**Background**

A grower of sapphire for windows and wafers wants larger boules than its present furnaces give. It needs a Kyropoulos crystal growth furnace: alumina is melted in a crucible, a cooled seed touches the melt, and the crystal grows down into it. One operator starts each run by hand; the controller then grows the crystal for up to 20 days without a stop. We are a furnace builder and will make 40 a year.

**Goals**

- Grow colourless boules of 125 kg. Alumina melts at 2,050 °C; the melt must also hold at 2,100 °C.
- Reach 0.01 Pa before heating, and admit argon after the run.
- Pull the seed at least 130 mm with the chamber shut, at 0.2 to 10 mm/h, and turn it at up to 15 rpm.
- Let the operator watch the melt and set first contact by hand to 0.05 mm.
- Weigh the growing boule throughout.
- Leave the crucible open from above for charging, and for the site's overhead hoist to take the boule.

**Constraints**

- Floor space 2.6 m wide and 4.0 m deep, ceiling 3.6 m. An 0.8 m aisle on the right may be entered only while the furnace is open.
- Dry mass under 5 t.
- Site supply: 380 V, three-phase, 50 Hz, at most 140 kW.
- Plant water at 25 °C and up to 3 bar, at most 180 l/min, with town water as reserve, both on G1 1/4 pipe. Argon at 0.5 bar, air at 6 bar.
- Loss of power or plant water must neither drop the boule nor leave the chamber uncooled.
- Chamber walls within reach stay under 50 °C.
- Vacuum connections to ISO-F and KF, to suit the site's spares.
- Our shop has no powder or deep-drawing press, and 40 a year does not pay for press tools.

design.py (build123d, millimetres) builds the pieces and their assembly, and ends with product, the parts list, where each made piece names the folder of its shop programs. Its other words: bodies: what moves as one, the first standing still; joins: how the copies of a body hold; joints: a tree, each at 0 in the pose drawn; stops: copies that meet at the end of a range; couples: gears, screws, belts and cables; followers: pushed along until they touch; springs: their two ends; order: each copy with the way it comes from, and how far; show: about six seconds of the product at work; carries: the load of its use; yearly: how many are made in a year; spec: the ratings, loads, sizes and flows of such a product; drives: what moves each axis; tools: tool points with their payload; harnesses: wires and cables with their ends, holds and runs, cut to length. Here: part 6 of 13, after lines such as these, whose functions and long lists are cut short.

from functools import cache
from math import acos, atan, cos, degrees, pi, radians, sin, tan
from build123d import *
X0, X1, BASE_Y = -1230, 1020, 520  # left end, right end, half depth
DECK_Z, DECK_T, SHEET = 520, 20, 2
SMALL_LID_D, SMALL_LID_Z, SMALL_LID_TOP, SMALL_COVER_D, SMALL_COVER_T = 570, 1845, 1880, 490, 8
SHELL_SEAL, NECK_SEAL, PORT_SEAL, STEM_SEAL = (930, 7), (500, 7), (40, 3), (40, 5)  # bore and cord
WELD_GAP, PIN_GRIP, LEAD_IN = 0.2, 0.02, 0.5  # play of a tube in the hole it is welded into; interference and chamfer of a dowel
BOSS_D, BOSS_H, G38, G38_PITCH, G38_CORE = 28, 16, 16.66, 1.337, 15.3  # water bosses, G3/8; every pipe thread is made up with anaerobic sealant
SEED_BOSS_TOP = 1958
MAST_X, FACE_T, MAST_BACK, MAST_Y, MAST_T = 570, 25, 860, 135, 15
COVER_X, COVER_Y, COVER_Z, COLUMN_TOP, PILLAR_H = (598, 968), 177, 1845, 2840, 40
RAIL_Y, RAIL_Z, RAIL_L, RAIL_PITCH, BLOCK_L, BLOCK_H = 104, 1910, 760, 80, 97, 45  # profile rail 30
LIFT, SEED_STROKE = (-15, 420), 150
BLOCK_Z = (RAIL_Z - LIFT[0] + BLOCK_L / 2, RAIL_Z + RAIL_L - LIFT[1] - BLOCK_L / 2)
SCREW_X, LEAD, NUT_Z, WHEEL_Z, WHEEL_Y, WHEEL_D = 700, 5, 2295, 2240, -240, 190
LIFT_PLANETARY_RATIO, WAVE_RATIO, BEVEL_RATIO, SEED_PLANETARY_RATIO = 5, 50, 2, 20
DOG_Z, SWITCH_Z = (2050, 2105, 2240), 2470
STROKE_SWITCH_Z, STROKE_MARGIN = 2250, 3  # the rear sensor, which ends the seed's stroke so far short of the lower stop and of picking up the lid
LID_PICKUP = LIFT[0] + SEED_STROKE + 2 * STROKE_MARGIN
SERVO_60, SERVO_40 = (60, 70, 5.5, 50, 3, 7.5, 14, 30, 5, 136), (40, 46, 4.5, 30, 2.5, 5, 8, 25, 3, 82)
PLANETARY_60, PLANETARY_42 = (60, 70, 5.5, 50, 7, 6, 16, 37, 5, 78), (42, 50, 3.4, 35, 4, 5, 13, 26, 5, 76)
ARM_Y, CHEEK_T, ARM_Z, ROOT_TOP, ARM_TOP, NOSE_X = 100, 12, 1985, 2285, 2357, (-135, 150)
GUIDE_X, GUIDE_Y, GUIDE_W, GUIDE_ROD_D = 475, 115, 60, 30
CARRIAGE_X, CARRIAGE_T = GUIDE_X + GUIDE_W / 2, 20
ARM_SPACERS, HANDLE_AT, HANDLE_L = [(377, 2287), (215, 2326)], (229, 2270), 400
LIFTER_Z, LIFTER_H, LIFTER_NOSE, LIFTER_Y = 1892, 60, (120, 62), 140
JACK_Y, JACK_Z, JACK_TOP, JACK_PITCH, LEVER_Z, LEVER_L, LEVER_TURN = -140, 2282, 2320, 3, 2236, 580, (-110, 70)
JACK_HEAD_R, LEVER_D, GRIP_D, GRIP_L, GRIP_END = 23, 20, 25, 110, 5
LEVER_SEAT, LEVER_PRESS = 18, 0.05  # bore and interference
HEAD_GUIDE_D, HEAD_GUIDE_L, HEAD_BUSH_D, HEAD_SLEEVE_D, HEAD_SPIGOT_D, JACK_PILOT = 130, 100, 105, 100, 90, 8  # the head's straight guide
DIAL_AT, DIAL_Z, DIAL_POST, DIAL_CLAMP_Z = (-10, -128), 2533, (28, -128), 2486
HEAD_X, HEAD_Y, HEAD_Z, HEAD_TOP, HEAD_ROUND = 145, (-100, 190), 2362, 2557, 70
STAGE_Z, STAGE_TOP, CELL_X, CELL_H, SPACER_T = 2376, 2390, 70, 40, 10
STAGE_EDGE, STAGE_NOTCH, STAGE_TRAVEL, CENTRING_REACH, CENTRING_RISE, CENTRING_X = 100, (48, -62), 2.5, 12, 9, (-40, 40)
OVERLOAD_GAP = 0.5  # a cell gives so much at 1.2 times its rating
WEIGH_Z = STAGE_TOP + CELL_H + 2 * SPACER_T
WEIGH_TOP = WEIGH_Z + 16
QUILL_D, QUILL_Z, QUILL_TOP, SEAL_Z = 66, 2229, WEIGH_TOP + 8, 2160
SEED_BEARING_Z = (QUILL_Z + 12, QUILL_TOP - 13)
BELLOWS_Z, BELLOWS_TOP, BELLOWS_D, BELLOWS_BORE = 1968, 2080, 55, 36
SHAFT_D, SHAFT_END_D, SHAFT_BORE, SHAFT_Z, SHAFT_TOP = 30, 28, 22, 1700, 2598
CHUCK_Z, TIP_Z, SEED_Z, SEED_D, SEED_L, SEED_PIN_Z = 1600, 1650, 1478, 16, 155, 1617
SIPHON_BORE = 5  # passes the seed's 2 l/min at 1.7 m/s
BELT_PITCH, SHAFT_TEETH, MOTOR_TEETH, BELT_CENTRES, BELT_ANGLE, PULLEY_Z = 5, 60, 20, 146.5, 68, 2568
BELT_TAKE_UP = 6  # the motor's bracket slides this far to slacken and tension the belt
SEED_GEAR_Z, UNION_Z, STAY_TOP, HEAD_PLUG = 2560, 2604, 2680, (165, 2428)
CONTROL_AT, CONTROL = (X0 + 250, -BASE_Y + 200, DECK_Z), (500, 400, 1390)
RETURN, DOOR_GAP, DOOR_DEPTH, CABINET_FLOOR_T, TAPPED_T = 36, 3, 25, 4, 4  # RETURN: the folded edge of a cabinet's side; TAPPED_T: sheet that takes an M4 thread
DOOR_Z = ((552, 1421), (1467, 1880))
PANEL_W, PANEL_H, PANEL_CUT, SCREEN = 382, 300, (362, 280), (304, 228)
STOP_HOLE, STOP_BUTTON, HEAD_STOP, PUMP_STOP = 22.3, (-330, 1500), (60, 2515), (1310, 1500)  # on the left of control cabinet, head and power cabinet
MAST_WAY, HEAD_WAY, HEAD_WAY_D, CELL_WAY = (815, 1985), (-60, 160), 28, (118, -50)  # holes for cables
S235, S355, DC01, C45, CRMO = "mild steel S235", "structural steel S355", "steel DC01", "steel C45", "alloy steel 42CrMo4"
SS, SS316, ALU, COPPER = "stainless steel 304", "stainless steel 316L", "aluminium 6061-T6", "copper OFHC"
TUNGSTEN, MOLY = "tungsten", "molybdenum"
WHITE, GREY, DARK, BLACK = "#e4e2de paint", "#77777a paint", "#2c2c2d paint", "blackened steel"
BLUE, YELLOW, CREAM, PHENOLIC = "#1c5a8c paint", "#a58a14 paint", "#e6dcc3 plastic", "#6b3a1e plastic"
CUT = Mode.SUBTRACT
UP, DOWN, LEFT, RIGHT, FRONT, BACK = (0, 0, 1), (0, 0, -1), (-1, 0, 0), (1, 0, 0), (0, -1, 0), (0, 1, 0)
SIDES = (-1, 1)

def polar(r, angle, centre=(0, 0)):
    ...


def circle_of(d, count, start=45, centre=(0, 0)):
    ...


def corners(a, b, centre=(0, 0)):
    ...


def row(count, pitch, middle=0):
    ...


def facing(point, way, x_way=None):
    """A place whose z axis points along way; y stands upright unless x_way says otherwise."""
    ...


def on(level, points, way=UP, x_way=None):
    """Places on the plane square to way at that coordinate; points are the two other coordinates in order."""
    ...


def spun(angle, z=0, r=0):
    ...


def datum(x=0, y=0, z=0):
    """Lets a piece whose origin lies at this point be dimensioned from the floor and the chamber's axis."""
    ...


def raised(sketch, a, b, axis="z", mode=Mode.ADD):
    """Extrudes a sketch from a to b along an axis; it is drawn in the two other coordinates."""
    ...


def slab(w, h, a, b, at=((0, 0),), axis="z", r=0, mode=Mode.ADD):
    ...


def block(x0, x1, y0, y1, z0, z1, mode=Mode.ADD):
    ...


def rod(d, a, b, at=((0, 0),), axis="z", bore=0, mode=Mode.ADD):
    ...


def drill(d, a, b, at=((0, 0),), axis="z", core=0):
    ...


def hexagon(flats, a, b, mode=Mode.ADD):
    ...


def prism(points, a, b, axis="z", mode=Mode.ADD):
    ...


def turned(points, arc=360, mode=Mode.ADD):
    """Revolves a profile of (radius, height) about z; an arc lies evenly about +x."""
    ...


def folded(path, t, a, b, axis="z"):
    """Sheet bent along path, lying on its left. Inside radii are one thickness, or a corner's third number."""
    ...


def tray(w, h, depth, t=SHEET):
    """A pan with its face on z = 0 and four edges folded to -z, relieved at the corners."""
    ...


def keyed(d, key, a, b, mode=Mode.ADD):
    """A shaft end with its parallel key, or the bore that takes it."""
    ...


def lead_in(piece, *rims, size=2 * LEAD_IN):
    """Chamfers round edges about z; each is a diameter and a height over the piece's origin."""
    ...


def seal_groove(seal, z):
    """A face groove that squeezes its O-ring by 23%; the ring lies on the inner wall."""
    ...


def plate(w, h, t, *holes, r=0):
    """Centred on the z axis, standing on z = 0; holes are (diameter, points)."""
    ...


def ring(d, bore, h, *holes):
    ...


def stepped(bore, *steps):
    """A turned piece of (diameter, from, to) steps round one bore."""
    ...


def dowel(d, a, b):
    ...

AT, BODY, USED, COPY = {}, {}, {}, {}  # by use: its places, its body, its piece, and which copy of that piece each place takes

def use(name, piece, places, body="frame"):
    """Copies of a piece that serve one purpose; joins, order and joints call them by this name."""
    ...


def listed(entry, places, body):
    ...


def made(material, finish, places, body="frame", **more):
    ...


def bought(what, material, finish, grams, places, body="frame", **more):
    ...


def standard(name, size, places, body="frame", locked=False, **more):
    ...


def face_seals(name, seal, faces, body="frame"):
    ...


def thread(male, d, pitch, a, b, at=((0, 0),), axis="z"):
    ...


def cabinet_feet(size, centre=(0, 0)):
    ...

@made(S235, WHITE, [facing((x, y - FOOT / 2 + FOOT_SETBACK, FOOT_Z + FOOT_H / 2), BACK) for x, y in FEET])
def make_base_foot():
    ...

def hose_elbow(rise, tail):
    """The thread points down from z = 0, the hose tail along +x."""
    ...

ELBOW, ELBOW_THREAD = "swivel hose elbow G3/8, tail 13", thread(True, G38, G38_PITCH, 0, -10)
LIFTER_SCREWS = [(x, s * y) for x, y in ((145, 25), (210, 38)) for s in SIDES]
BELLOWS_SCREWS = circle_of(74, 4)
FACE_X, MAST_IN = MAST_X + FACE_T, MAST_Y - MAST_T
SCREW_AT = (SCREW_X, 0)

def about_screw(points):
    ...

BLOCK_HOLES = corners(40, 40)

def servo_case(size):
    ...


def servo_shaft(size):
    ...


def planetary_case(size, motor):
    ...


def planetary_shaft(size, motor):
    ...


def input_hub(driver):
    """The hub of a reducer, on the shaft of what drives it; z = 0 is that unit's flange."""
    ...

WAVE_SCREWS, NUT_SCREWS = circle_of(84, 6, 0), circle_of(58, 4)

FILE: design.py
standard("Column cover screw", "ISO7380 M6x12", [at * Pos(0, 0, PILLAR_H + SHEET) for at in AT["Cover standoff"]], "column", finish=BLACK, locked=True)


# ======== Carriage and arm

BLOCK_SCREWS = [(s * RAIL_Y + y, z + v) for s in SIDES for z in BLOCK_Z for y, v in BLOCK_HOLES]
BRACKET_SCREWS = corners(36, 30, (0, ROOT_TOP - 30))
ARM_BOLTS = [(s * 55, z) for s in SIDES for z in row(3, 115, (ARM_Z + ROOT_TOP) / 2)]
CARRIAGE_BACK, CHEEK_X, ARM_IN = CARRIAGE_X + CARRIAGE_T, GUIDE_X - GUIDE_W / 2, ARM_Y - CHEEK_T
DOG_X, CAM_Z, CAM_HOLES = CARRIAGE_X + CARRIAGE_T / 2, STROKE_SWITCH_Z - (LIFT[0] + LID_PICKUP) / 2, row(2, 110)
DOG_SCREWS, CAM_SCREWS = [(DOG_X, z) for z in DOG_Z], [(DOG_X, CAM_Z + v) for v in CAM_HOLES]
GUIDE_RODS = [(GUIDE_X, s * GUIDE_Y) for s in SIDES]
JACK_SCREWS = [(s * 45, ARM_TOP - 26) for s in SIDES]
CARRIAGE_FIXTURE = corners(60, 230, (0, ARM_Z + 65))  # holes that hold the plate on the mill


@made(S235, GREY, Pos(CARRIAGE_X, 0, ARM_Z), "arm")
def make_carriage_plate():
    with BuildPart() as carriage, datum(CARRIAGE_X, 0, ARM_Z):
        block(CARRIAGE_X, CARRIAGE_BACK, -LIFTER_Y, LIFTER_Y, BLOCK_Z[0] - BLOCK_L / 2, ROOT_TOP)
        for d, sink, deep, points in ((9, 15, 9, BLOCK_SCREWS), (11, 18, 11, BRACKET_SCREWS)):
            drill(d, CARRIAGE_X, CARRIAGE_BACK, points, "x")
            drill(sink, CARRIAGE_X, CARRIAGE_X + deep, points, "x")
        drill(12, CARRIAGE_X, CARRIAGE_BACK, ARM_BOLTS, "x")
        drill(6.6, CARRIAGE_X, CARRIAGE_BACK, CARRIAGE_FIXTURE, "x")
        drill(10, -LIFTER_Y, 17 - LIFTER_Y, DOG_SCREWS, "y")
        drill(10, LIFTER_Y - 17, LIFTER_Y, CAM_SCREWS, "y")
    return carriage.part


@made(S355, BLACK, Pos(*SCREW_AT, NUT_Z), "arm")
def make_nut_bracket():
    seat, top = NUT_Z + 12, NUT_Z + 50
    with BuildPart() as bracket, datum(*SCREW_AT, NUT_Z):
        prism([(CARRIAGE_BACK, ROOT_TOP - 60), (SCREW_X - 75, ROOT_TOP - 60), (SCREW_X - 48, seat, 8), (SCREW_X + 36, seat), (SCREW_X + 36, top),
               (FACE_X + 5, top), (MAST_X - 10, ROOT_TOP, 8), (CARRIAGE_BACK, ROOT_TOP)], -32, 32, "y")
        drill(44.5, seat, top, [SCREW_AT])
        drill(6.6, seat, top, about_screw(NUT_SCREWS))
        drill(11, top - 18, top, about_screw(NUT_SCREWS))
        drill(10, CARRIAGE_BACK, CARRIAGE_BACK + 22, BRACKET_SCREWS, "x")
    return bracket.part


@made(S235, "zinc steel", on(-LIFTER_Y, DOG_SCREWS, FRONT), "arm")
def make_sensor_dog():
    with BuildPart() as dog:
        prism([(-9.5, -18), (15, -18), (37, -8), (37, 8), (15, 18), (-9.5, 18)], 0, 8)
        drill(11, 0, 8)
    return dog.part


@made(S235, "zinc steel", facing((DOG_X, LIFTER_Y, CAM_Z), BACK, RIGHT), "arm")
def make_stroke_cam():
    """Covers the rear sensor over the seed's stroke; its two edges are the limits, and the marks that the count is set by."""
    with BuildPart() as cam:
        block(-9.5, 37, -SEED_STROKE / 2, SEED_STROKE / 2, 0, 8)
        drill(11, 0, 8, [(0, v) for v in CAM_HOLES])
    return cam.part


standard("Rail block screw", "ISO4762 M8x20", on(CARRIAGE_X + 9, BLOCK_SCREWS, LEFT), "arm")
standard("Nut bracket screw", "ISO4762 M10x25", on(CARRIAGE_X + 11, BRACKET_SCREWS, LEFT), "arm")
standard("Lead nut screw", "ISO4762 M6x30", on(NUT_Z + 32, about_screw(NUT_SCREWS)), "arm")
standard("Sensor dog bolt", "ISO4017 M10x20", on(-LIFTER_Y - 8, DOG_SCREWS, FRONT) + on(LIFTER_Y + 8, CAM_SCREWS, BACK), "arm")
standard("Arm bolt", "ISO4762 M12x40", on(CARRIAGE_X - 20, ARM_BOLTS, LEFT), "arm")


def cheek(*holes):
    """One side of the arm, with its front face on y = 0."""
    with BuildSketch() as outline:
        with BuildLine():
            Polyline((-60, 2300), (NOSE_X[0], 2309), (NOSE_X[0], ARM_TOP), (NOSE_X[1], ARM_TOP), (CHEEK_X, ROOT_TOP), (CHEEK_X, ARM_Z), (335, ARM_Z))
            ThreePointArc((335, ARM_Z), (172, 2168), (-60, 2300))
        make_face()
    with BuildPart() as side, datum(z=ARM_TOP):
        raised(outline.sketch, 0, CHEEK_T, "y")
        for d, points in ((9, ARM_SPACERS[:1]), *holes):
            drill(d, 0, CHEEK_T, points, "y")
    return side.part


@made(S235, WHITE, Pos(0, -ARM_Y, ARM_TOP), "arm")
def make_arm_front_cheek():
    return cheek((13.5, [HANDLE_AT]), (10, JACK_SCREWS))


@made(S235, WHITE, Pos(0, ARM_IN, ARM_TOP), "arm")
def make_arm_rear_cheek():
    return cheek()


@made(S235, DARK, Pos(0, 0, ARM_TOP), "arm")
def make_arm_nose_plate():
    with BuildPart() as nose:
        block(*NOSE_X, -ARM_IN, ARM_IN, -CHEEK_T, 0)
        drill(HEAD_GUIDE_D + WELD_GAP, -CHEEK_T, 0)
    return nose.part


@made(S235, DARK, facing((280, 0, 2278), (sin(radians(14)), 0, cos(radians(14))), BACK), "arm")
def make_arm_web():
    return plate(2 * ARM_IN, 200, 8, (40, [(0, 0)]))


@made(S235, DARK, facing((CARRIAGE_X, 0, (ARM_Z + ROOT_TOP) / 2), LEFT), "arm")
def make_arm_root_plate():
    return plate(2 * GUIDE_Y - GUIDE_W, ROOT_TOP - ARM_Z, 20, (13.5, [(y, z - (ARM_Z + ROOT_TOP) / 2) for y, z in ARM_BOLTS]))


@made(S235, WHITE, on(ARM_Z, GUIDE_RODS), "arm")
def make_arm_guide():
    """The seats of both guides are bored in one setting, after the arm is welded."""
    high = ROOT_TOP - ARM_Z
    with BuildPart() as guide:
        slab(GUIDE_W, GUIDE_W, 0, high, r=3)
        drill(32, 0, high)
        drill(34, 0, 30)
        drill(34, high - 30, high)
    return guide.part


@bought("wrapped bush 30 x 34 x 30", "bronze CuSn12", "bronze", 46, on(ARM_Z, GUIDE_RODS) + on(ROOT_TOP - 30, GUIDE_RODS), "arm")
def make_guide_bush():
    with BuildPart() as bush:
        rod(34, 0, 30, bore=GUIDE_ROD_D)
        chamfer(bush.edges().filter_by(GeomType.CIRCLE), 0.6)
    return bush.part


@made(S235, WHITE, on(-ARM_IN, ARM_SPACERS, BACK), "arm")
def make_arm_spacer():
    with BuildPart() as spacer:
        rod(20, 0, 2 * ARM_IN)
        drill(8, 0, 23)
        drill(8, 2 * ARM_IN - 23, 2 * ARM_IN)
    return spacer.part


standard("Arm spacer screw", "ISO4762 M8x30", on(-ARM_Y, ARM_SPACERS[:1], FRONT) + on(ARM_Y, ARM_SPACERS[:1], BACK), "arm", finish=BLACK)


@made(C45, BLACK, on(-ARM_Y, [HANDLE_AT], FRONT), "arm")
def make_swing_handle():
    with BuildPart() as handle:
        turned([(0, 0), (21, 0), (21, 10), (12, 10), (12, 70), (19, 70), (19, 100), (14, 104), (14, HANDLE_L, 6), (0, HANDLE_L)])
        drill(12, 0, 31)
    return handle.part


standard("Swing handle screw", "ISO4762 M12x40", on(-ARM_IN, [HANDLE_AT], BACK), "arm")


# ---- Lid lifter: hangs on two headed rods once the seed stroke is used up

BEAM_X = (GUIDE_X - 25, GUIDE_X + 25)


@made(S235, GREY, Pos(GUIDE_X, 0, LIFTER_Z), "lid")
def make_lifter_beam():
    with BuildPart() as beam, datum(GUIDE_X):
        block(*BEAM_X, -LIFTER_Y, LIFTER_Y, 0, LIFTER_H)
        drill(24, 30, LIFTER_H, GUIDE_RODS)
        drill(13.5, 0, 30, GUIDE_RODS)
        drill(20, 0, 13, GUIDE_RODS)
    return beam.part


LIFTER_RAKE = degrees(atan((LIFTER_Y - LIFTER_NOSE[1]) / (BEAM_X[0] - LIFTER_NOSE[0])))


@made(S235, GREY, [Pos(BEAM_X[0], s * LIFTER_Y, LIFTER_Z + LIFTER_H / 2) * Rot(90 + 90 * s, 0, 0) * spun(-LIFTER_RAKE) for s in SIDES], "lid")
def make_lifter_bar():
    length, mitre = (BEAM_X[0] - LIFTER_NOSE[0]) / cos(radians(LIFTER_RAKE)), CHEEK_T * tan(radians(LIFTER_RAKE))
    with BuildPart() as bar:
        prism([(0, 0), (-mitre, CHEEK_T), (-length - mitre, CHEEK_T), (-length, 0)], -LIFTER_H / 2, LIFTER_H / 2)
    return bar.part


@made(S235, DARK, Pos(LIFTER_NOSE[0], 0, SMALL_LID_TOP), "lid")
def make_lifter_foot():
    x, y = LIFTER_NOSE
    with BuildPart() as foot, datum(x):
        prism([(x - 6, -y - 6, 5), (x + 130, -y - 38, 5), (x + 130, y + 38, 5), (x - 6, y + 6, 5)], 0, LIFTER_Z - SMALL_LID_TOP)
        drill(11, 0, LIFTER_Z - SMALL_LID_TOP, LIFTER_SCREWS)
    return foot.part


@made(C45, "chrome", on(LIFTER_Z + LIFTER_H, GUIDE_RODS), "lid")
def make_lifter_rod():
    """Runs loose, so that the lid finds its seat; the spigot floats in the beam until it is screwed tight."""
    head = ROOT_TOP + LID_PICKUP - LIFTER_Z - LIFTER_H
    spigot, shank, tip = 23, GUIDE_ROD_D - 0.3, -29
    with BuildPart() as bar:
        rod(spigot, tip, 0)
        rod(shank, 0, head)
        rod(38, head, head + 6)
        lead_in(bar, (spigot, tip), (shank, 0), size=LEAD_IN)
        drill(12, tip, 0)
    return bar.part

standard("Lifter foot screw", "ISO4762 M10x25", on(LIFTER_Z, LIFTER_SCREWS), "lid")
standard("Lifter rod screw", "ISO4762 M12x40", on(LIFTER_Z + 13, GUIDE_RODS, DOWN), "lid")


# ---- Rocking lever: half a turn of the jack screw lifts the head by 1.5 along the seed's axis, and the dial reads that lift

JACK_AT = (0, JACK_Y)


@made(C45, BLACK, Pos(*JACK_AT, JACK_Z), "arm", threads=thread(False, 24, JACK_PITCH, 0, JACK_TOP - JACK_Z))
def make_jack_bracket():
    front, past = -ARM_Y - 12, radians(-LEVER_TURN[0] - 90)
    stop_x = (LEVER_D / 2 - (front - JACK_Y) * cos(past)) / sin(past)
    with BuildPart() as bracket, datum(*JACK_AT, JACK_Z):
        block(-58, 58, front, -ARM_Y, JACK_Z, ARM_TOP)
        block(stop_x, stop_x + 20, front, -ARM_Y, LEVER_Z - 4, JACK_Z)  # stops the lever short of the weighed shaft
        prism([(-58, -ARM_Y), (-58, JACK_Y - 48, 56), (58, JACK_Y - 48, 56), (58, -ARM_Y)], JACK_Z, JACK_TOP)
        drill(24, JACK_Z, JACK_TOP, [JACK_AT])
        drill(10 - PIN_GRIP, JACK_Z, JACK_TOP, [DIAL_POST])
        drill(11, front, -ARM_Y, JACK_SCREWS, "y")
    return bracket.part


standard("Jack bracket screw", "ISO4762 M10x25", on(-ARM_Y - 12, JACK_SCREWS, FRONT), "arm", finish=BLACK)


@made(CRMO, BLACK, Pos(*JACK_AT, LEVER_Z), "lever", threads=thread(True, 24, JACK_PITCH, JACK_TOP + 2 - LEVER_Z, JACK_Z - 2 - LEVER_Z))
def make_jack_screw():
    with BuildPart() as screw, datum(z=LEVER_Z):
        turned([(0, LEVER_Z - 16), (JACK_HEAD_R, LEVER_Z - 16, 3), (JACK_HEAD_R, JACK_Z - 8), (9.8, JACK_Z - 8), (9.8, JACK_Z - 2), (12, JACK_Z - 2),
                (12, JACK_TOP + 2), (7, JACK_TOP + 6), (7, HEAD_Z), (0, HEAD_Z)])
        rod(JACK_PILOT, HEAD_Z, HEAD_Z + 10)  # keeps the head from turning
        drill(LEVER_SEAT, -JACK_HEAD_R, JACK_HEAD_R, [(0, LEVER_Z)], "y")
    return screw.part


@made(CRMO, BLACK, facing((*JACK_AT, LEVER_Z), FRONT), "lever")
def make_rocking_lever():
    seat, tip, end = LEVER_SEAT + LEVER_PRESS, 3 - JACK_HEAD_R, LEVER_L - GRIP_END
    with BuildPart() as lever:
        rod(seat, tip, JACK_HEAD_R)
        rod(LEVER_D, JACK_HEAD_R, end)
        lead_in(lever, (seat, tip), (LEVER_D, end))
    return lever.part

@bought("push-on handle grip 25 x 110 for bar 20", "PVC", "black plastic", 28, AT["Rocking lever"][0] * Pos(0, 0, LEVER_L), "lever")
def make_lever_grip():
    bore, skin = LEVER_D / 2 - 0.04, GRIP_D / 2
    with BuildPart() as grip:
        turned([(bore, -GRIP_L), (bore + 1, -GRIP_L), (skin, 10 - GRIP_L), (skin, 0, 8), (0, 0), (0, -GRIP_END), (bore, -GRIP_END)])
    return grip.part


@made(CRMO, "steel", Pos(*DIAL_POST, JACK_TOP), "arm")
def make_dial_post():
    return dowel(10, -24, DIAL_Z + 12 - JACK_TOP)


@made(ALU, BLACK, Pos(*DIAL_AT, DIAL_CLAMP_Z), "arm")
def make_dial_holder():
    span = DIAL_POST[0] - DIAL_AT[0]
    with BuildPart() as holder:
        block(-10, span + 11, -10, 10, 0, 14)
        drill(8, 0, 14)
        drill(10, 0, 14, [(span, 0)])
        drill(4, -10, 0, [(0, 7), (span, 7)], "y")
    return holder.part


standard("Dial set screw", "ISO4026 M4x8", [facing((x, y - r - 8, DIAL_CLAMP_Z + 7), FRONT) for (x, y), r in ((DIAL_AT, 4), (DIAL_POST, 5))], "arm", locked=True)
DIAL = "dial gauge 58, 0.01 mm, stem 8, with extension"


@bought(DIAL, SS, "white paint", 150, Pos(*DIAL_AT, DIAL_Z), "arm")
def make_dial_gauge_case():
    with BuildPart() as case:
        rod(58, -12, 10, axis="y")
        drill(52, -12, -10, axis="y")
        with Locations(facing((0, -10, 0), FRONT)):
            prism([(-1.2, -6), (1.2, -6), (0, 21)], 0, 1)  # hand
            with PolarLocations(23, 10):
                slab(4, 0.8, -0.3, 0, mode=CUT)
            with PolarLocations(24, 50):
                slab(2, 0.4, -0.3, 0, mode=CUT)
        rod(8, DIAL_CLAMP_Z - DIAL_Z - 2, 36)
        drill(4.1, -60, 36)
    return case.part


@bought(DIAL, SS, SS, 20, Pos(*DIAL_AT, STAGE_Z), "dial")
def make_dial_gauge_plunger():
    top = DIAL_Z + 38 - STAGE_Z
    return stepped(0, (4, 0, top), (6, 4, DIAL_CLAMP_Z - 4 - STAGE_Z), (8, top, top + 10))


# ======== Head: guided floor, centring stage, two load cells, and the weigh plate that carries the whole seed shaft

STAGE_SCREWS, STAGE_FIXTURE = corners(72, 96)[::3], corners(140, 40)  # the latter hold the stage on the mill
CENTRING = [facing((x, y, STAGE_Z), UP, way) * Pos(CENTRING_REACH, 0) for x, y, way in
            ((STAGE_EDGE, 0, RIGHT), (-STAGE_EDGE, 0, LEFT), (0, STAGE_NOTCH[1], FRONT), *[(x, STAGE_EDGE, BACK) for x in CENTRING_X])]
KEY_HOLE_D, KEY_HOLE_Z = 7, STAGE_Z + CENTRING_RISE  # in the cover, before each centring screw
HEAD_SCREWS = [(y, HEAD_Z + 7) for y in row(3, 100, 35)]
CELL_END = 57.5
CELL_HOLES = corners(25, 19, (0, -CELL_END))  # at the cell's fixed end; the loaded end mirrors them
CELLS = [Rot(0, 0, a) * Pos(CELL_X, 0, STAGE_TOP + SPACER_T) for a in (0, 180)]
CELL_FIXED = [(s * (CELL_X + x), s * y) for s in SIDES for x, y in CELL_HOLES]
CELL_LOADED = [(x, -y) for x, y in CELL_FIXED]
QUILL_SCREWS, SEAL_SCREWS = circle_of(80, 4), circle_of(56, 4)
MOTOR_AT, STAY_AT = polar(BELT_CENTRES, BELT_ANGLE), polar(72, 114)
MOTOR_BRACKET_Y, MOTOR_FOOT_Y, MOTOR_FOOT_T = 99, 76, 15
MOTOR_BRACKET_SCREWS = [(x, MOTOR_FOOT_Y) for x in row(2, 30, MOTOR_AT[0])]
AMPLIFIERS, AMPLIFIER_HOLES = [Pos(70, -76, WEIGH_TOP), Pos(-66, -48, WEIGH_TOP) * Rot(0, 0, 90)], [(u, 0) for u in row(2, 80)]


def spots(places, points):
    """Where the points of several copies lie in plan."""
    return [tuple((at * Pos(*p)).position)[:2] for at in places for p in points]


@made(S235, DARK, Pos(0, 0, ARM_TOP - HEAD_GUIDE_L), "arm")
def make_head_guide():  # bored after welding
    return ring(HEAD_GUIDE_D, HEAD_BUSH_D, HEAD_GUIDE_L)


@bought(f"wrapped bush {HEAD_SLEEVE_D} x {HEAD_BUSH_D} x {HEAD_GUIDE_L}, PTFE lined", "bronze CuSn12", "bronze", 680, AT["Head guide"], "arm")
def make_head_bush():
    with BuildPart() as bush:
        rod(HEAD_BUSH_D, 0, HEAD_GUIDE_L, bore=HEAD_SLEEVE_D)
        chamfer(bush.edges().filter_by(GeomType.CIRCLE), 0.6)
    return bush.part


@made(S355, "steel", Pos(0, 0, HEAD_Z), "head")
def make_head_sleeve():
    journal, tip = HEAD_SLEEVE_D - 0.06, ARM_TOP - HEAD_GUIDE_L - HEAD_Z - 2
    with BuildPart() as sleeve:
        rod(journal, tip, 0, bore=QUILL_D + 14)
        rod(HEAD_SPIGOT_D, 0, 10, bore=QUILL_D + 14)
        lead_in(sleeve, (journal, tip))
    return sleeve.part


@made(S235, GREY, Pos(0, 0, HEAD_Z), "head")
def make_head_floor():
    x, front, rear = HEAD_X - SHEET, HEAD_Y[0], HEAD_Y[1] - SHEET - 0.5
    with BuildPart() as floor, datum(z=HEAD_Z):
        prism([(-x, front), (-28, front, 6), (-28, JACK_Y - 14, 6), (16, JACK_Y - 14, 6), (16, front, 6), (x, front), (x, rear), (-x, rear)], HEAD_Z, STAGE_Z)
        drill(HEAD_SPIGOT_D + WELD_GAP, HEAD_Z, STAGE_Z)
        drill(HEAD_WAY_D, HEAD_Z, STAGE_Z, [HEAD_WAY])
        drill(JACK_PILOT + 0.5, HEAD_Z, STAGE_Z, [JACK_AT])
        drill(8, HEAD_Z, STAGE_Z, STAGE_SCREWS)
        for s in SIDES:
            drill(6, s * x, s * (x - 14), HEAD_SCREWS, "x")
    return floor.part


@made(S235, BLACK, Pos(0, 0, STAGE_Z), "head")
def make_centring_stage():
    """Sprung screws keep it on the floor's bare face. Five thumb screws shift it both ways in x and y, keep it square, and lock it."""
    with BuildPart() as stage, datum(z=STAGE_Z):
        block(-STAGE_EDGE, STAGE_EDGE, -96, STAGE_EDGE, STAGE_Z, STAGE_TOP)
        slab(STAGE_NOTCH[0], 2 * (STAGE_EDGE + STAGE_NOTCH[1]), STAGE_Z, STAGE_TOP, [(0, -STAGE_EDGE)], r=6, mode=CUT)
        drill(QUILL_D + 10, STAGE_Z, STAGE_TOP)
        drill(10 + 2 * STAGE_TRAVEL, STAGE_Z, STAGE_TOP, STAGE_SCREWS)
        drill(6.6, STAGE_Z, STAGE_TOP, CELL_FIXED + STAGE_FIXTURE)
        drill(11, STAGE_Z, STAGE_Z + 7, CELL_FIXED)
    return stage.part


@bought("shoulder screw 10 x 16, M8, with captive spring washer 23", C45, BLACK, 28, on(STAGE_Z, STAGE_SCREWS), "head", threads=thread(True, 8, 1.25, 0, -13))
def make_stage_screw():
    with BuildPart() as screw:
        for d, a, b in ((8, -13, 0), (10, 0, 16), (23, STAGE_TOP - STAGE_Z, 16), (16, 16, 23)):
            rod(d, a, b)
        hexagon(5, 19, 23, CUT)
    return screw.part


@made(S235, BLACK, CENTRING, "head")
def make_centring_block():
    with BuildPart() as lug:
        slab(12, 25, 0, 2 * CENTRING_RISE)
        drill(6, -6, 6, [(0, CENTRING_RISE)], "x")
    return lug.part


@bought("knurled thumb screw M6 x 25 with hexagon socket, brass", "brass C360", "brass", 16, [at * facing((25 - CENTRING_REACH, 0, CENTRING_RISE), RIGHT) for at in CENTRING], "head",
        threads=thread(True, 6, 1, 0, -25))
def make_centring_screw():
    with BuildPart() as screw:
        rod(6, -25, 0)
        rod(16, 0, 8)
        hexagon(4, 4, 8, CUT)
    return screw.part


CELL_THREADS = thread(False, 6, 1, 0, 15, CELL_HOLES) + thread(False, 6, 1, CELL_H, CELL_H - 15, [(x, -y) for x, y in CELL_HOLES])


@bought("platform load cell 100 kg, class C6, 150 x 40 x 40, blind M6, with overload stop screw", ALU, "#16304f paint", 520, CELLS, "head", threads=CELL_THREADS)
def make_load_cell():
    with BuildPart() as cell:
        slab(40, 150, 0, CELL_H)
        slab(60, 28, -20, 20, [(0, CELL_H / 2)], "x", r=13, mode=CUT)
        rod(10, OVERLOAD_GAP - SPACER_T, 0, [(0, CELL_END)])  # set by a feeler gauge over the stage
        drill(6, 0, 15, CELL_HOLES)
        drill(6, CELL_H - 15, CELL_H, [(x, -y) for x, y in CELL_HOLES])
    return cell.part


@made(S235, BLACK, [at * Pos(0, s * CELL_END, z) for s, z in ((-1, -SPACER_T), (1, CELL_H)) for at in CELLS], "head")
def make_cell_spacer():
    return plate(40, 35, SPACER_T, (6.6, corners(25, 19)))


@made(ALU, "aluminium", Pos(0, 0, WEIGH_Z), "head")
def make_weigh_plate():
    with BuildPart() as bridge, datum(z=WEIGH_Z):
        block(-130, 130, -96, MOTOR_BRACKET_Y + 8, WEIGH_Z, WEIGH_TOP)
        drill(QUILL_D + 0.1, WEIGH_Z, WEIGH_TOP)
        drill(5, WEIGH_Z, WEIGH_TOP, QUILL_SCREWS)
        drill(6.6, WEIGH_Z, WEIGH_TOP, CELL_LOADED + [STAY_AT])
        drill(6, WEIGH_Z, WEIGH_TOP, MOTOR_BRACKET_SCREWS)
        drill(11, WEIGH_TOP - 9, WEIGH_TOP, CELL_LOADED)
        drill(12, WEIGH_Z, WEIGH_TOP, [(s * CELL_WAY[0], s * CELL_WAY[1]) for s in SIDES])
        drill(4, WEIGH_Z, WEIGH_TOP, spots(AMPLIFIERS, AMPLIFIER_HOLES))
    return bridge.part


standard("Lower cell screw", "ISO4762 M6x30", on(STAGE_Z + 7, CELL_FIXED, DOWN), "head")
standard("Upper cell screw", "ISO4762 M6x30", on(WEIGH_TOP - 9, CELL_LOADED), "head")


@bought("in-line load cell amplifier 24 V 1 W, 4 to 20 mA", ALU, "#1c7a32 paint", 110, AMPLIFIERS, "head")
def make_cell_amplifier():
    with BuildPart() as amplifier:
        slab(90, 16, 0, 4, r=3)
        slab(50, 14, 4, 16)
        rod(34, -34, 34, [(0, 28)], "x")
        drill(4.5, 0, 4, AMPLIFIER_HOLES)
    return amplifier.part


standard("Amplifier screw", "ISO4762 M4x12", on(WEIGH_TOP + 4, spots(AMPLIFIERS, AMPLIFIER_HOLES)), "head")


@made(SS, SS, Pos(0, 0, QUILL_Z), "head", threads=thread(False, 58, 1.5, 0, 9))
def make_quill():
    with BuildPart() as quill, datum(z=QUILL_Z):
        rod(QUILL_D, QUILL_Z, WEIGH_TOP, bore=49)
        rod(92, WEIGH_TOP, QUILL_TOP, bore=49)
        drill(58, QUILL_Z, SEED_BEARING_Z[0])
        drill(58.5, SEED_BEARING_Z[0] - 3, SEED_BEARING_Z[0])
        drill(55 - PIN_GRIP, QUILL_Z, SEED_BEARING_Z[0] + 13)
        drill(55 - PIN_GRIP, SEED_BEARING_Z[1], QUILL_TOP)
        lead_in(quill, (QUILL_D, 0), (55 - PIN_GRIP, SEED_BEARING_Z[0] - QUILL_Z), (55 - PIN_GRIP, QUILL_TOP - QUILL_Z), size=LEAD_IN)
        drill(5.5, WEIGH_TOP, QUILL_TOP, QUILL_SCREWS)
    return quill.part


standard("Quill screw", "ISO4762 M5x20", on(QUILL_TOP, QUILL_SCREWS), "head")


@listed({"bought": "BEARING 6006"}, [Pos(0, 0, z) for z in SEED_BEARING_Z], "head")
def make_seed_bearing_outer():
    return ring(55, 38.2, 13)


@listed({"bought": "BEARING 6006"}, [Pos(0, 0, z) for z in SEED_BEARING_Z], "seed")
def make_seed_bearing_inner():
    return ring(38, SHAFT_D, 13)


FERRO = "magnetic-fluid rotary vacuum feedthrough, hollow shaft 30"


@bought(FERRO, SS, BLUE, 1150, Pos(0, 0, SEAL_Z), "head",
        threads=thread(True, 58, 1.5, QUILL_Z - SEAL_Z, QUILL_Z - SEAL_Z + 11) + thread(False, 4, 0.7, 0, 12, SEAL_SCREWS))
def make_fluid_seal_housing():
    with BuildPart() as housing:
        rod(QUILL_D, 0, QUILL_Z - SEAL_Z, bore=36.2)
        rod(58, 0, QUILL_Z - SEAL_Z + 11, bore=36.2)
        drill(4, 0, 12, SEAL_SCREWS)
    return housing.part


@bought(FERRO, SS, SS, 180, Pos(0, 0, SEAL_Z + 2), "seed")
def make_fluid_seal_sleeve():
    return ring(36, SHAFT_D - PIN_GRIP, QUILL_Z - SEAL_Z + 10)


@made(SS316, SS, Pos(0, 0, SEAL_Z), "head")
def make_bellows_neck():
    low = BELLOWS_TOP - SEAL_Z
    with BuildPart() as neck:
        rod(QUILL_D, -22, 0, bore=BELLOWS_BORE)
        rod(45, low, -22, bore=BELLOWS_BORE)
        rod(BELLOWS_D, low, low + 3, bore=BELLOWS_BORE)  # weld lip
        seal_groove(PORT_SEAL, 0)
        drill(4.5, -22, 0, SEAL_SCREWS)
    return neck.part


@made(SS316, "steel", Pos(0, 0, BELLOWS_Z), "lid")
def make_seed_bellows():  # drawn as the envelope of its diaphragms
    """Edge welded, and welded to flange and neck. It shuts to 29; the stroke takes it from 96 to 254."""
    return ring(BELLOWS_D, BELLOWS_BORE, BELLOWS_TOP - BELLOWS_Z)


@made(SS316, SS, Pos(0, 0, SEED_BOSS_TOP), "lid")
def make_bellows_flange():
    return ring(90, BELLOWS_BORE, BELLOWS_Z - SEED_BOSS_TOP, (5.5, BELLOWS_SCREWS))


face_seals("Bellows flange seal", PORT_SEAL, [Pos(0, 0, SEED_BOSS_TOP)], "lid")
face_seals("Bellows neck seal", PORT_SEAL, [Pos(0, 0, SEAL_Z)], "head")
standard("Bellows flange screw", "ISO4762 M5x20", on(BELLOWS_Z, BELLOWS_SCREWS), "lid")
standard("Bellows neck screw", "ISO4762 M4x30", on(SEAL_Z - 22, SEAL_SCREWS, DOWN), "head")


# ---- Seed shaft: water goes down the siphon and comes back round it

SHAFT_STEP, SHAFT_FLAT, SHAFT_FLAT_Z = QUILL_TOP + 18 - SHAFT_Z, SHAFT_END_D / 2 - 0.8, row(2, 10, PULLEY_Z + 4 - SHAFT_Z)


@made(SS316, SS, Pos(0, 0, SHAFT_Z), "seed", threads=thread(True, SHAFT_D, 1.5, SHAFT_STEP - 20, SHAFT_STEP))
def make_seed_shaft():
    bore, skin, end, top = SHAFT_BORE / 2, SHAFT_D / 2, SHAFT_END_D / 2, SHAFT_TOP - SHAFT_Z
    with BuildPart() as shaft:
        turned([(bore, 0), (skin, 0), (skin, SHAFT_STEP), (end, SHAFT_STEP + 1), (end, top), (bore, top)])
        lead_in(shaft, (SHAFT_D, 0), (SHAFT_END_D, top), size=LEAD_IN)
        block(-skin, skin, -skin, -SHAFT_FLAT, *SHAFT_FLAT_Z, CUT)  # flat for the pulley's set screw
    return shaft.part


@made(SS316, SS, Pos(0, 0, SHAFT_TOP), "seed")
def make_seed_shaft_plug():
    return stepped(G38, (SHAFT_BORE - 0.1, -12, 0), (SHAFT_END_D - 1, 0, UNION_Z - SHAFT_TOP))


@made(COPPER, "copper", Pos(0, 0, TIP_Z), "seed", threads=thread(False, 16, 2, 0, 26))
def make_seed_shaft_tip():
    with BuildPart() as tip:
        rod(SHAFT_D - 1, 0, SHAFT_Z - TIP_Z)
        rod(SHAFT_BORE - 0.1, 0, SHAFT_Z - TIP_Z + 16)
        drill(16, 0, 26)
        drill(14, 0, 30)
        drill(17, 40, SHAFT_Z - TIP_Z + 16)
    return tip.part


@made(MOLY, MOLY, Pos(0, 0, TIP_Z), "seed", threads=thread(True, 16, 2, 24, 4))
def make_seed_chuck():
    """Short, so that the pin lies above the crucible's cover and 33 from the cooled tip, under 800 C.

    The arm never lifts a boule out. The cold boule is set down on the crucible's floor, and the seed drive, run backward,
    unscrews the shaft from the chuck. Then lid, shields and cover come off, and a hoist takes the boule.
    """
    with BuildPart() as chuck, datum(z=TIP_Z):
        rod(SHAFT_D - 2, CHUCK_Z, TIP_Z)
        rod(13, TIP_Z, TIP_Z + 4)
        rod(16, TIP_Z + 4, TIP_Z + 24)
        drill(SEED_D + 0.2, CHUCK_Z, SEED_PIN_Z + 18)
        drill(5 - PIN_GRIP, -15, 15, [(0, SEED_PIN_Z)], "x")
    return chuck.part


@bought(f"sapphire seed {SEED_D} x {SEED_L}, a-axis, cross drilled", "crystal sapphire", "clear", 87, Pos(0, 0, SEED_Z), "seed")
def make_seed_crystal():
    with BuildPart() as seed:
        rod(SEED_D, 0, SEED_L)
        drill(5.1, -SEED_D, SEED_D, [(0, SEED_PIN_Z - SEED_Z)], "x")
    return seed.part


@made(TUNGSTEN, TUNGSTEN, facing((-13, 0, SEED_PIN_Z), RIGHT), "seed")
def make_seed_pin():
    return dowel(5, 0, 26)


@bought("precision lock nut M30 x 1.5", C45, BLACK, 110, Pos(0, 0, QUILL_TOP), "seed", threads=thread(False, SHAFT_D, 1.5, 0, 16))
def make_seed_shaft_nut():
    with BuildPart() as nut:
        rod(37.5, 0, 2, bore=SHAFT_D)
        rod(48, 2, 16, bore=SHAFT_D)
        with PolarLocations(24, 4):
            slab(5, 5, 2, 16, mode=CUT)
    return nut.part


UNION = "rotary union G3/8, two passages, water 10 bar"


@bought(UNION, SS, SS, 330, Pos(0, 0, UNION_Z), "seed", threads=thread(True, G38, G38_PITCH, 0, -14) + thread(False, 8, 1, 28, 40))
def make_rotary_union_rotor():
    with BuildPart() as rotor:
        rod(G38, -14, 0)
        rod(20, 0, 110)
        rod(9, 110, 116)  # its nose parts the two passages
        hexagon(41, 36, 65)
        drill(12.5, -14, 28)
        drill(8, 28, 40)
        drill(6, 40, 116)
        drill(3, 24, 110, circle_of(14, 6))
    return rotor.part


@bought(UNION, "brass CW617N", "brass", 1100, Pos(0, 0, UNION_Z), "head",
        threads=thread(False, G38, G38_PITCH, 146, 134) + thread(False, G38, G38_PITCH, 22, 10, [(0, 121)], "x"))
def make_rotary_union_housing():
    with BuildPart() as housing:
        turned([(10.1, 67), (33, 67, 4), (33, 100), (28, 112), (22, 134), (15, 146), (0, 146), (0, 112), (10.1, 112)])
        with Locations(Rot(0, 0, 114)):
            slab(56, 14, STAY_TOP - UNION_Z, STAY_TOP - UNION_Z + 5, [(53, 0)], r=5)  # torque arm
        drill(5.5, 70, 90, [STAY_AT])
        rod(24, 0, 22, [(0, 121)], "x")
        drill(27, 22, 40, [(0, 121)], "x")
        drill(G38, 10, 22, [(0, 121)], "x")
        drill(G38, 134, 146)
        drill(20.2, 100, 112)
        drill(9.1, 112, 116.1)
        drill(6, 112, 134)
        drill(6, 110, 122, [(8, 0)])
    return housing.part


use("Union inlet elbow", "Water elbow", Pos(0, 0, UNION_Z + 146) * Rot(0, 0, 100), "head")


@bought("swivel hose elbow G3/8, extended, tail 13", SS, "chrome", 140, facing((22, 0, UNION_Z + 121), RIGHT, BACK), "head", threads=ELBOW_THREAD)
def make_union_outlet_elbow():
    return hose_elbow(70, 60)


@made(SS316, SS, Pos(0, 0, SHAFT_Z), "seed", threads=thread(True, 8, 1, UNION_Z + 40 - SHAFT_Z, UNION_Z + 28 - SHAFT_Z))
def make_siphon_tube():
    return ring(8, SIPHON_BORE, UNION_Z + 40 - SHAFT_Z)


@made(SS, SS, Pos(*STAY_AT, WEIGH_TOP), "head")
def make_union_stay():
    high = STAY_TOP - WEIGH_TOP
    with BuildPart() as stay:
        rod(10, 0, high)
        drill(6, 0, 16)
        drill(5, high - 18, high)
    return stay.part


standard("Stay foot screw", "ISO4762 M6x30", on(WEIGH_Z, [STAY_AT], DOWN), "head")
standard("Stay top screw", "ISO4762 M5x20", on(STAY_TOP + 5, [STAY_AT]), "head")


# ---- Seed rotation: a geared servo in the head, and a toothed belt above it

SEED_GEAR = Pos(*MOTOR_AT, SEED_GEAR_Z) * Rot(0, 0, 90)
SEED_MOTOR = SEED_GEAR * Pos(0, 0, -PLANETARY_42[-1])
SEED_SERVO = "AC servo motor 40 flange, 0.1 kW, 3000 rpm, encoder"
SEED_PLANETARY = f"planetary gearbox, frame 42, keyed input, ratio {SEED_PLANETARY_RATIO}, 19 N m"


@made(ALU, "aluminium", Pos(*MOTOR_AT, SEED_GEAR_Z), "head")
def make_seed_motor_bracket():
    """Its foot is clamped from above, through the cover's opening and past the belt."""
    (x, y), toe, foot = MOTOR_AT, MOTOR_FOOT_Y - 9, WEIGH_TOP + MOTOR_FOOT_T
    front, rear, top = MOTOR_BRACKET_Y - 6, MOTOR_BRACKET_Y + 6, SEED_GEAR_Z + 6
    with BuildPart() as bracket, datum(x, y, SEED_GEAR_Z):
        prism([(toe, WEIGH_TOP), (rear, WEIGH_TOP), (rear, SEED_GEAR_Z, 6), (y + 24, SEED_GEAR_Z), (y + 24, top), (front, top), (front, foot, 6), (toe, foot)], x - 24, x + 24, "x")
        drill(PLANETARY_42[3], SEED_GEAR_Z, top, [MOTOR_AT])
        drill(3, SEED_GEAR_Z, top, circle_of(PLANETARY_42[1], 4, centre=MOTOR_AT))
        slab(6.6, 6 + BELT_TAKE_UP, WEIGH_TOP, foot, [(u, v + BELT_TAKE_UP / 2 - 1) for u, v in MOTOR_BRACKET_SCREWS], r=3.2, mode=CUT)
    return bracket.part


@bought(SEED_SERVO, "aluminium and steel", "black paint", 400, SEED_MOTOR, "head")
def make_seed_motor_case():
    return servo_case(SERVO_40)


@bought(SEED_SERVO, C45, "steel", 36, SEED_MOTOR, "seed rotor")
def make_seed_motor_shaft():
    return servo_shaft(SERVO_40)


@bought(SEED_PLANETARY, "steel and aluminium", "grey paint", 520, SEED_GEAR, "head", threads=thread(False, 4, 0.7, -76, -66, circle_of(46, 4)))
def make_seed_planetary_case():
    return planetary_case(PLANETARY_42, SERVO_40)


@bought(SEED_PLANETARY, C45, "steel", 25, SEED_MOTOR, "seed rotor")
def make_seed_planetary_hub():
    return input_hub(SERVO_40)


@bought(SEED_PLANETARY, CRMO, "steel", 60, SEED_GEAR, "motor pulley")
def make_seed_planetary_shaft():
    return planetary_shaft(PLANETARY_42, SERVO_40)


def tip_radius(teeth):
    return teeth * BELT_PITCH / (2 * pi) - 0.57  # HTD 5M


def pulley(teeth, hub):
    """Hub down from z = 8, with a set screw along -y; the bore is cut by the caller."""
    r = tip_radius(teeth)
    rod(2 * r, 9.5, 26.5)
    drill(3.05, 9.5, 26.5, circle_of(2 * r - 1.3, teeth))
    rod(2 * r + 5, 8, 9.5)
    rod(2 * r + 5, 26.5, 28)
    rod(hub, 0, 8)
    drill(4, -hub / 2, 0, [(0, 4)], "y")


@bought("timing pulley HTD 5M, 60 teeth, 15 mm belt, bore 28", ALU, "aluminium", 340, Pos(0, 0, PULLEY_Z), "seed", threads=thread(False, 4, 0.7, -23, -14, [(0, 4)], "y"))
def make_shaft_pulley():
    with BuildPart() as wheel:
        pulley(SHAFT_TEETH, 46)
        drill(SHAFT_END_D, 0, 28)
    return wheel.part


@bought("timing pulley HTD 5M, 20 teeth, 15 mm belt, bore 13, keyed", ALU, "aluminium", 35, SEED_GEAR * Pos(0, 0, PULLEY_Z - SEED_GEAR_Z), "motor pulley",
        threads=thread(False, 4, 0.7, -11.5, -6.5, [(0, 4)], "y"))
def make_motor_pulley():
    with BuildPart() as wheel:
        pulley(MOTOR_TEETH, 23)
        keyed(13, 5, 0, 28, CUT)
    return wheel.part


@bought("timing belt HTD 5M, 15 wide, endless, 500 long, 100 teeth", "rubber", "black rubber", 26, spun(BELT_ANGLE, PULLEY_Z + 10.5), "head", flexible=True)
def make_seed_belt():  # drawn without its teeth
    big, small = tip_radius(SHAFT_TEETH), tip_radius(MOTOR_TEETH)
    leaves, motor = degrees(acos((big - small) / BELT_CENTRES)), (BELT_CENTRES, 0)
    with BuildPart() as belt:
        for back, mode in ((1.7, Mode.ADD), (0, CUT)):
            with BuildSketch():
                with BuildLine():
                    wrap = ThreePointArc(*[polar(big + back, a) for a in (leaves, 180, -leaves)])
                    nose = ThreePointArc(*[polar(small + back, a, motor) for a in (leaves, 0, -leaves)])
                    Line(wrap @ 0, nose @ 0)
                    Line(wrap @ 1, nose @ 1)
                make_face()
            extrude(amount=15, dir=UP, mode=mode)
    return belt.part


standard("Motor bracket screw", "ISO4762 M6x30", on(WEIGH_TOP + MOTOR_FOOT_T, MOTOR_BRACKET_SCREWS), "head")
standard("Seed planetary screw", "ISO4762 M3x10", [SEED_GEAR * p for p in on(-PLANETARY_42[5], circle_of(PLANETARY_42[1], 4), DOWN)], "head")
standard("Seed motor screw", "ISO4762 M4x12", [SEED_MOTOR * p for p in on(-SERVO_40[5], circle_of(SERVO_40[1], 4), DOWN)], "head")
standard("Shaft pulley set screw", "ISO4026 M4x8", facing((0, -SHAFT_FLAT - 8, PULLEY_Z + 4), FRONT), "seed", locked=True)
standard("Motor pulley set screw", "ISO4026 M4x8", AT["Motor pulley"][0] * facing((0, -14.5, 4), FRONT), "motor pulley", locked=True)


# ---- Head cover, open at the front

def head_side(*holes):
    with BuildPart() as side, datum(z=HEAD_Z):
        prism([(HEAD_Y[0], HEAD_Z), (HEAD_Y[1], HEAD_Z), (HEAD_Y[1], HEAD_TOP, HEAD_ROUND), (HEAD_Y[0], HEAD_TOP, 2 * SHEET)], 0, SHEET, "x")
        for d, points in ((6.6, HEAD_SCREWS), (KEY_HOLE_D, [(0, KEY_HOLE_Z)]), *holes):
            drill(d, 0, SHEET, points, "x")
    return side.part


@made(DC01, WHITE, Pos(-HEAD_X, 0, HEAD_Z), "head")
def make_head_left_side():
    return head_side((STOP_HOLE, [HEAD_STOP]))


@made(DC01, WHITE, Pos(HEAD_X - SHEET, 0, HEAD_Z), "head")
def make_head_right_side():
    return head_side((12.2, [HEAD_PLUG]))


@made(DC01, WHITE, Pos(0, 0, HEAD_TOP), "head", inside="black paint")
def make_head_hood():
    with BuildPart() as hood, datum(z=HEAD_TOP):
        folded([(HEAD_Y[1], HEAD_Z), (HEAD_Y[1], HEAD_TOP, HEAD_ROUND - SHEET), (HEAD_Y[0], HEAD_TOP), (HEAD_Y[0], HEAD_TOP - 12)], SHEET, SHEET - HEAD_X, HEAD_X - SHEET, "x")
        drill(SHAFT_D + 10, HEAD_TOP - SHEET, HEAD_TOP)
        drill(18, HEAD_TOP - SHEET, HEAD_TOP, [STAY_AT])
        drill(KEY_HOLE_D, HEAD_Y[1] - SHEET, HEAD_Y[1], [(x, KEY_HOLE_Z) for x in CENTRING_X], "y")
        centre, edge = (HEAD_Y[1] - HEAD_ROUND, HEAD_TOP - HEAD_ROUND), MOTOR_FOOT_Y - 10
        prism([(edge, HEAD_TOP + 1), (edge, centre[1]), centre, polar(100, 45, centre)], *row(2, 58, MOTOR_AT[0]), "x", CUT)  # round the seed drive
    return hood.part


standard("Head cover screw", "ISO7380 M6x12", on(-HEAD_X, HEAD_SCREWS, LEFT) + on(HEAD_X, HEAD_SCREWS, RIGHT), "head", finish=BLACK, locked=True)


@bought("cable gland M12 with bend guard", "PA6", "black plastic", 9, on(HEAD_X, [HEAD_PLUG], RIGHT), "head", threads=thread(True, 12, 1.5, 0, -8))
def make_head_gland():
    with BuildPart() as gland:
        turned([(3.5, -8), (6, -8), (6, 5), (6, 22), (9, 30), (8, 54, 3), (3.5, 54)])
        hexagon(15, 0, 5)
        drill(7, 0, 5)
    return gland.part


@bought("gland nut M12 x 1.5", "PA6", "black plastic", 2, on(HEAD_X - SHEET, [HEAD_PLUG], LEFT), "head", threads=thread(False, 12, 1.5, 0, 5))
def make_head_gland_nut():
    with BuildPart() as nut:
        hexagon(17, 0, 5)
        drill(12, 0, 5)
    return nut.part


# ======== Cabinets: two folded sides, with flat sheets welded between them

def side_wall(size, height):
    """A cabinet's side with its outer face on x = 0 and its two edges folded to -x."""
    folded([(-RETURN, -size[1] / 2), (0, -size[1] / 2), (0, size[1] / 2), (-RETURN, size[1] / 2)], SHEET, 0, height)


def side_places(at, size):
    return [Pos(*at) * spun(a, 0, size[0] / 2) for a in (180, 0)]


def wall_place(at, size, way, z0, z1, t=SHEET):
    """The inner face of a sheet in a cabinet's front or back, midway between two heights."""
    return facing((at[0], at[1] + way[1] * (size[1] / 2 - t), (z0 + z1) / 2), way)


def cabinet_floor(size, *holes, wall=SHEET):
    return plate(size[0] - 2 * wall, size[1] - 2 * wall, CABINET_FLOOR_T, *holes, r=wall + 1)


# ---- Control cabinet

CONTROL_EAVES, CONTROL_OPENING = DECK_Z + CONTROL[2] - SHEET, CONTROL[0] - 2 * RETURN
DOOR_W, CONTROL_LEFT = CONTROL_OPENING - 2 * DOOR_GAP, X0 + RETURN
DOOR_PIVOT, DOOR_PIVOT_HOLE = (CONTROL_LEFT + DOOR_GAP + 18, -BASE_Y + 10), 8.2
DOOR_SWING, CATCH_X = (129, 107), CONTROL_LEFT + CONTROL_OPENING - 45
PLATE_STUDS = corners(380, 800, (CONTROL_AT[0], sum(DOOR_Z[0]) / 2))
CONTROL_BACK = CONTROL_AT[1] + CONTROL[1] / 2 - SHEET


@made(DC01, WHITE, side_places(CONTROL_AT, CONTROL)[1])
def make_control_side():
    with BuildPart() as side:
        side_wall(CONTROL, CONTROL[2] - SHEET)
    return side.part


@made(DC01, WHITE, side_places(CONTROL_AT, CONTROL)[0])
def make_control_left_side():
    with BuildPart() as side:
        side_wall(CONTROL, CONTROL[2] - SHEET)
        drill(STOP_HOLE, -SHEET, 0, [(CONTROL_AT[1] - STOP_BUTTON[0], STOP_BUTTON[1] - DECK_Z)], "x")  # IEC 60947-5-1
    return side.part


@made(DC01, WHITE, wall_place(CONTROL_AT, CONTROL, BACK, DECK_Z, CONTROL_EAVES))
def make_control_back():
    return plate(CONTROL_OPENING, CONTROL[2] - SHEET, SHEET)


@made(S235, WHITE, Pos(*CONTROL_AT))
def make_control_floor():
    return cabinet_floor(CONTROL, (9, cabinet_feet(CONTROL)), (110, [(0, 0)]))


@made(DC01, WHITE, Pos(*CONTROL_AT[:2], CONTROL_EAVES))
def make_control_roof():
    return plate(*CONTROL[:2], SHEET, r=2 * SHEET)


def door_rail(height):
    """A bar along x between the sides' edges, tapped for the doors' pivots and for a catch."""
    with BuildPart() as rail, datum(CONTROL_LEFT, -BASE_Y):
        block(CONTROL_LEFT, CONTROL_LEFT + CONTROL_OPENING, -BASE_Y, DOOR_DEPTH - BASE_Y, -height / 2, height / 2)
        for z in (-height / 2, height / 2 - 13):
            drill(6, z, z + 13, [DOOR_PIVOT])
        drill(4, DOOR_DEPTH - BASE_Y - 8, DOOR_DEPTH - BASE_Y, [(x, 0) for x in row(2, 30, CATCH_X)], "y")
    return rail.part


SILL_Z = (DOOR_Z[0][0] - DOOR_GAP - 12.5, DOOR_Z[1][1] + DOOR_GAP + 12.5)


@made(S235, WHITE, [Pos(CONTROL_LEFT, -BASE_Y, z) for z in SILL_Z])
def make_control_end_rail():
    return door_rail(25)


@made(S235, WHITE, Pos(CONTROL_LEFT, -BASE_Y, (DOOR_Z[0][1] + DOOR_Z[1][0]) / 2))
def make_control_middle_rail():
    return door_rail(40)


def door_pan(span):
    tray(DOOR_W, span[1] - span[0], DOOR_DEPTH)
    drill(DOOR_PIVOT_HOLE, span[0] - span[1], span[1] - span[0], [(DOOR_PIVOT[0] - CONTROL_AT[0], -BASE_Y - DOOR_PIVOT[1])], "y")


DOORS = [facing((CONTROL_AT[0], -BASE_Y, sum(span) / 2), FRONT) for span in DOOR_Z]
PANEL_STUDS = corners(PANEL_CUT[0] + 10, 200)


@made(DC01, WHITE, DOORS[0], "control door")
def make_control_door():
    with BuildPart() as door:
        door_pan(DOOR_Z[0])
    return door.part


@made(DC01, WHITE, DOORS[1], "screen door")
def make_screen_door():
    with BuildPart() as door:
        door_pan(DOOR_Z[1])
        slab(*PANEL_CUT, -SHEET, 0, r=2, mode=CUT)
        drill(4.5, -SHEET, 0, PANEL_STUDS)
    return door.part


PANEL = "touch panel 15 inch, cut-out 362 x 280, 24 V 24 W"


@bought(PANEL, "aluminium and steel", "black plastic", 3600, DOORS[1], "screen door", threads=thread(False, 4, 0.7, 0, 6.5, PANEL_STUDS))
def make_touch_panel():
    with BuildPart() as panel:
        slab(PANEL_W, PANEL_H, 0, 7, r=4)
        slab(PANEL_CUT[0] - 2, PANEL_CUT[1] - 2, -50, 0, r=3)
        slab(SCREEN[0] + 3, SCREEN[1] + 3, 5, 7, mode=CUT)
        drill(4, 0, 6.5, PANEL_STUDS)
    return panel.part


@bought(PANEL, "glass", "#a3a3a1 plastic", 350, DOORS[1] * Pos(0, 0, 5), "screen door")
def make_touch_panel_screen():
    return plate(*SCREEN, 1.5)


standard("Touch panel screw", "ISO7380 M4x8", [DOORS[1] * p for p in on(-SHEET, PANEL_STUDS, DOWN)], "screen door")
PIVOTS = [facing((*DOOR_PIVOT, z - s * DOOR_GAP), (0, 0, s)) for span in DOOR_Z for z, s in zip(span, (1, -1))]


@bought("nylon washer 8.2 x 12 x 3", "PA6", "black plastic", 1, PIVOTS)
def make_door_washer():
    return ring(12, 8.2, DOOR_GAP)


@bought("shoulder screw 8 x 6, M6", C45, BLACK, 9, PIVOTS, threads=thread(True, 6, 1, 0, -9))
def make_door_pivot():
    with BuildPart() as screw:
        rod(6, -9, 0)
        rod(8, 0, 6)
        rod(13, 6, 11.5)
        hexagon(4, 8, 11.5, CUT)
    return screw.part
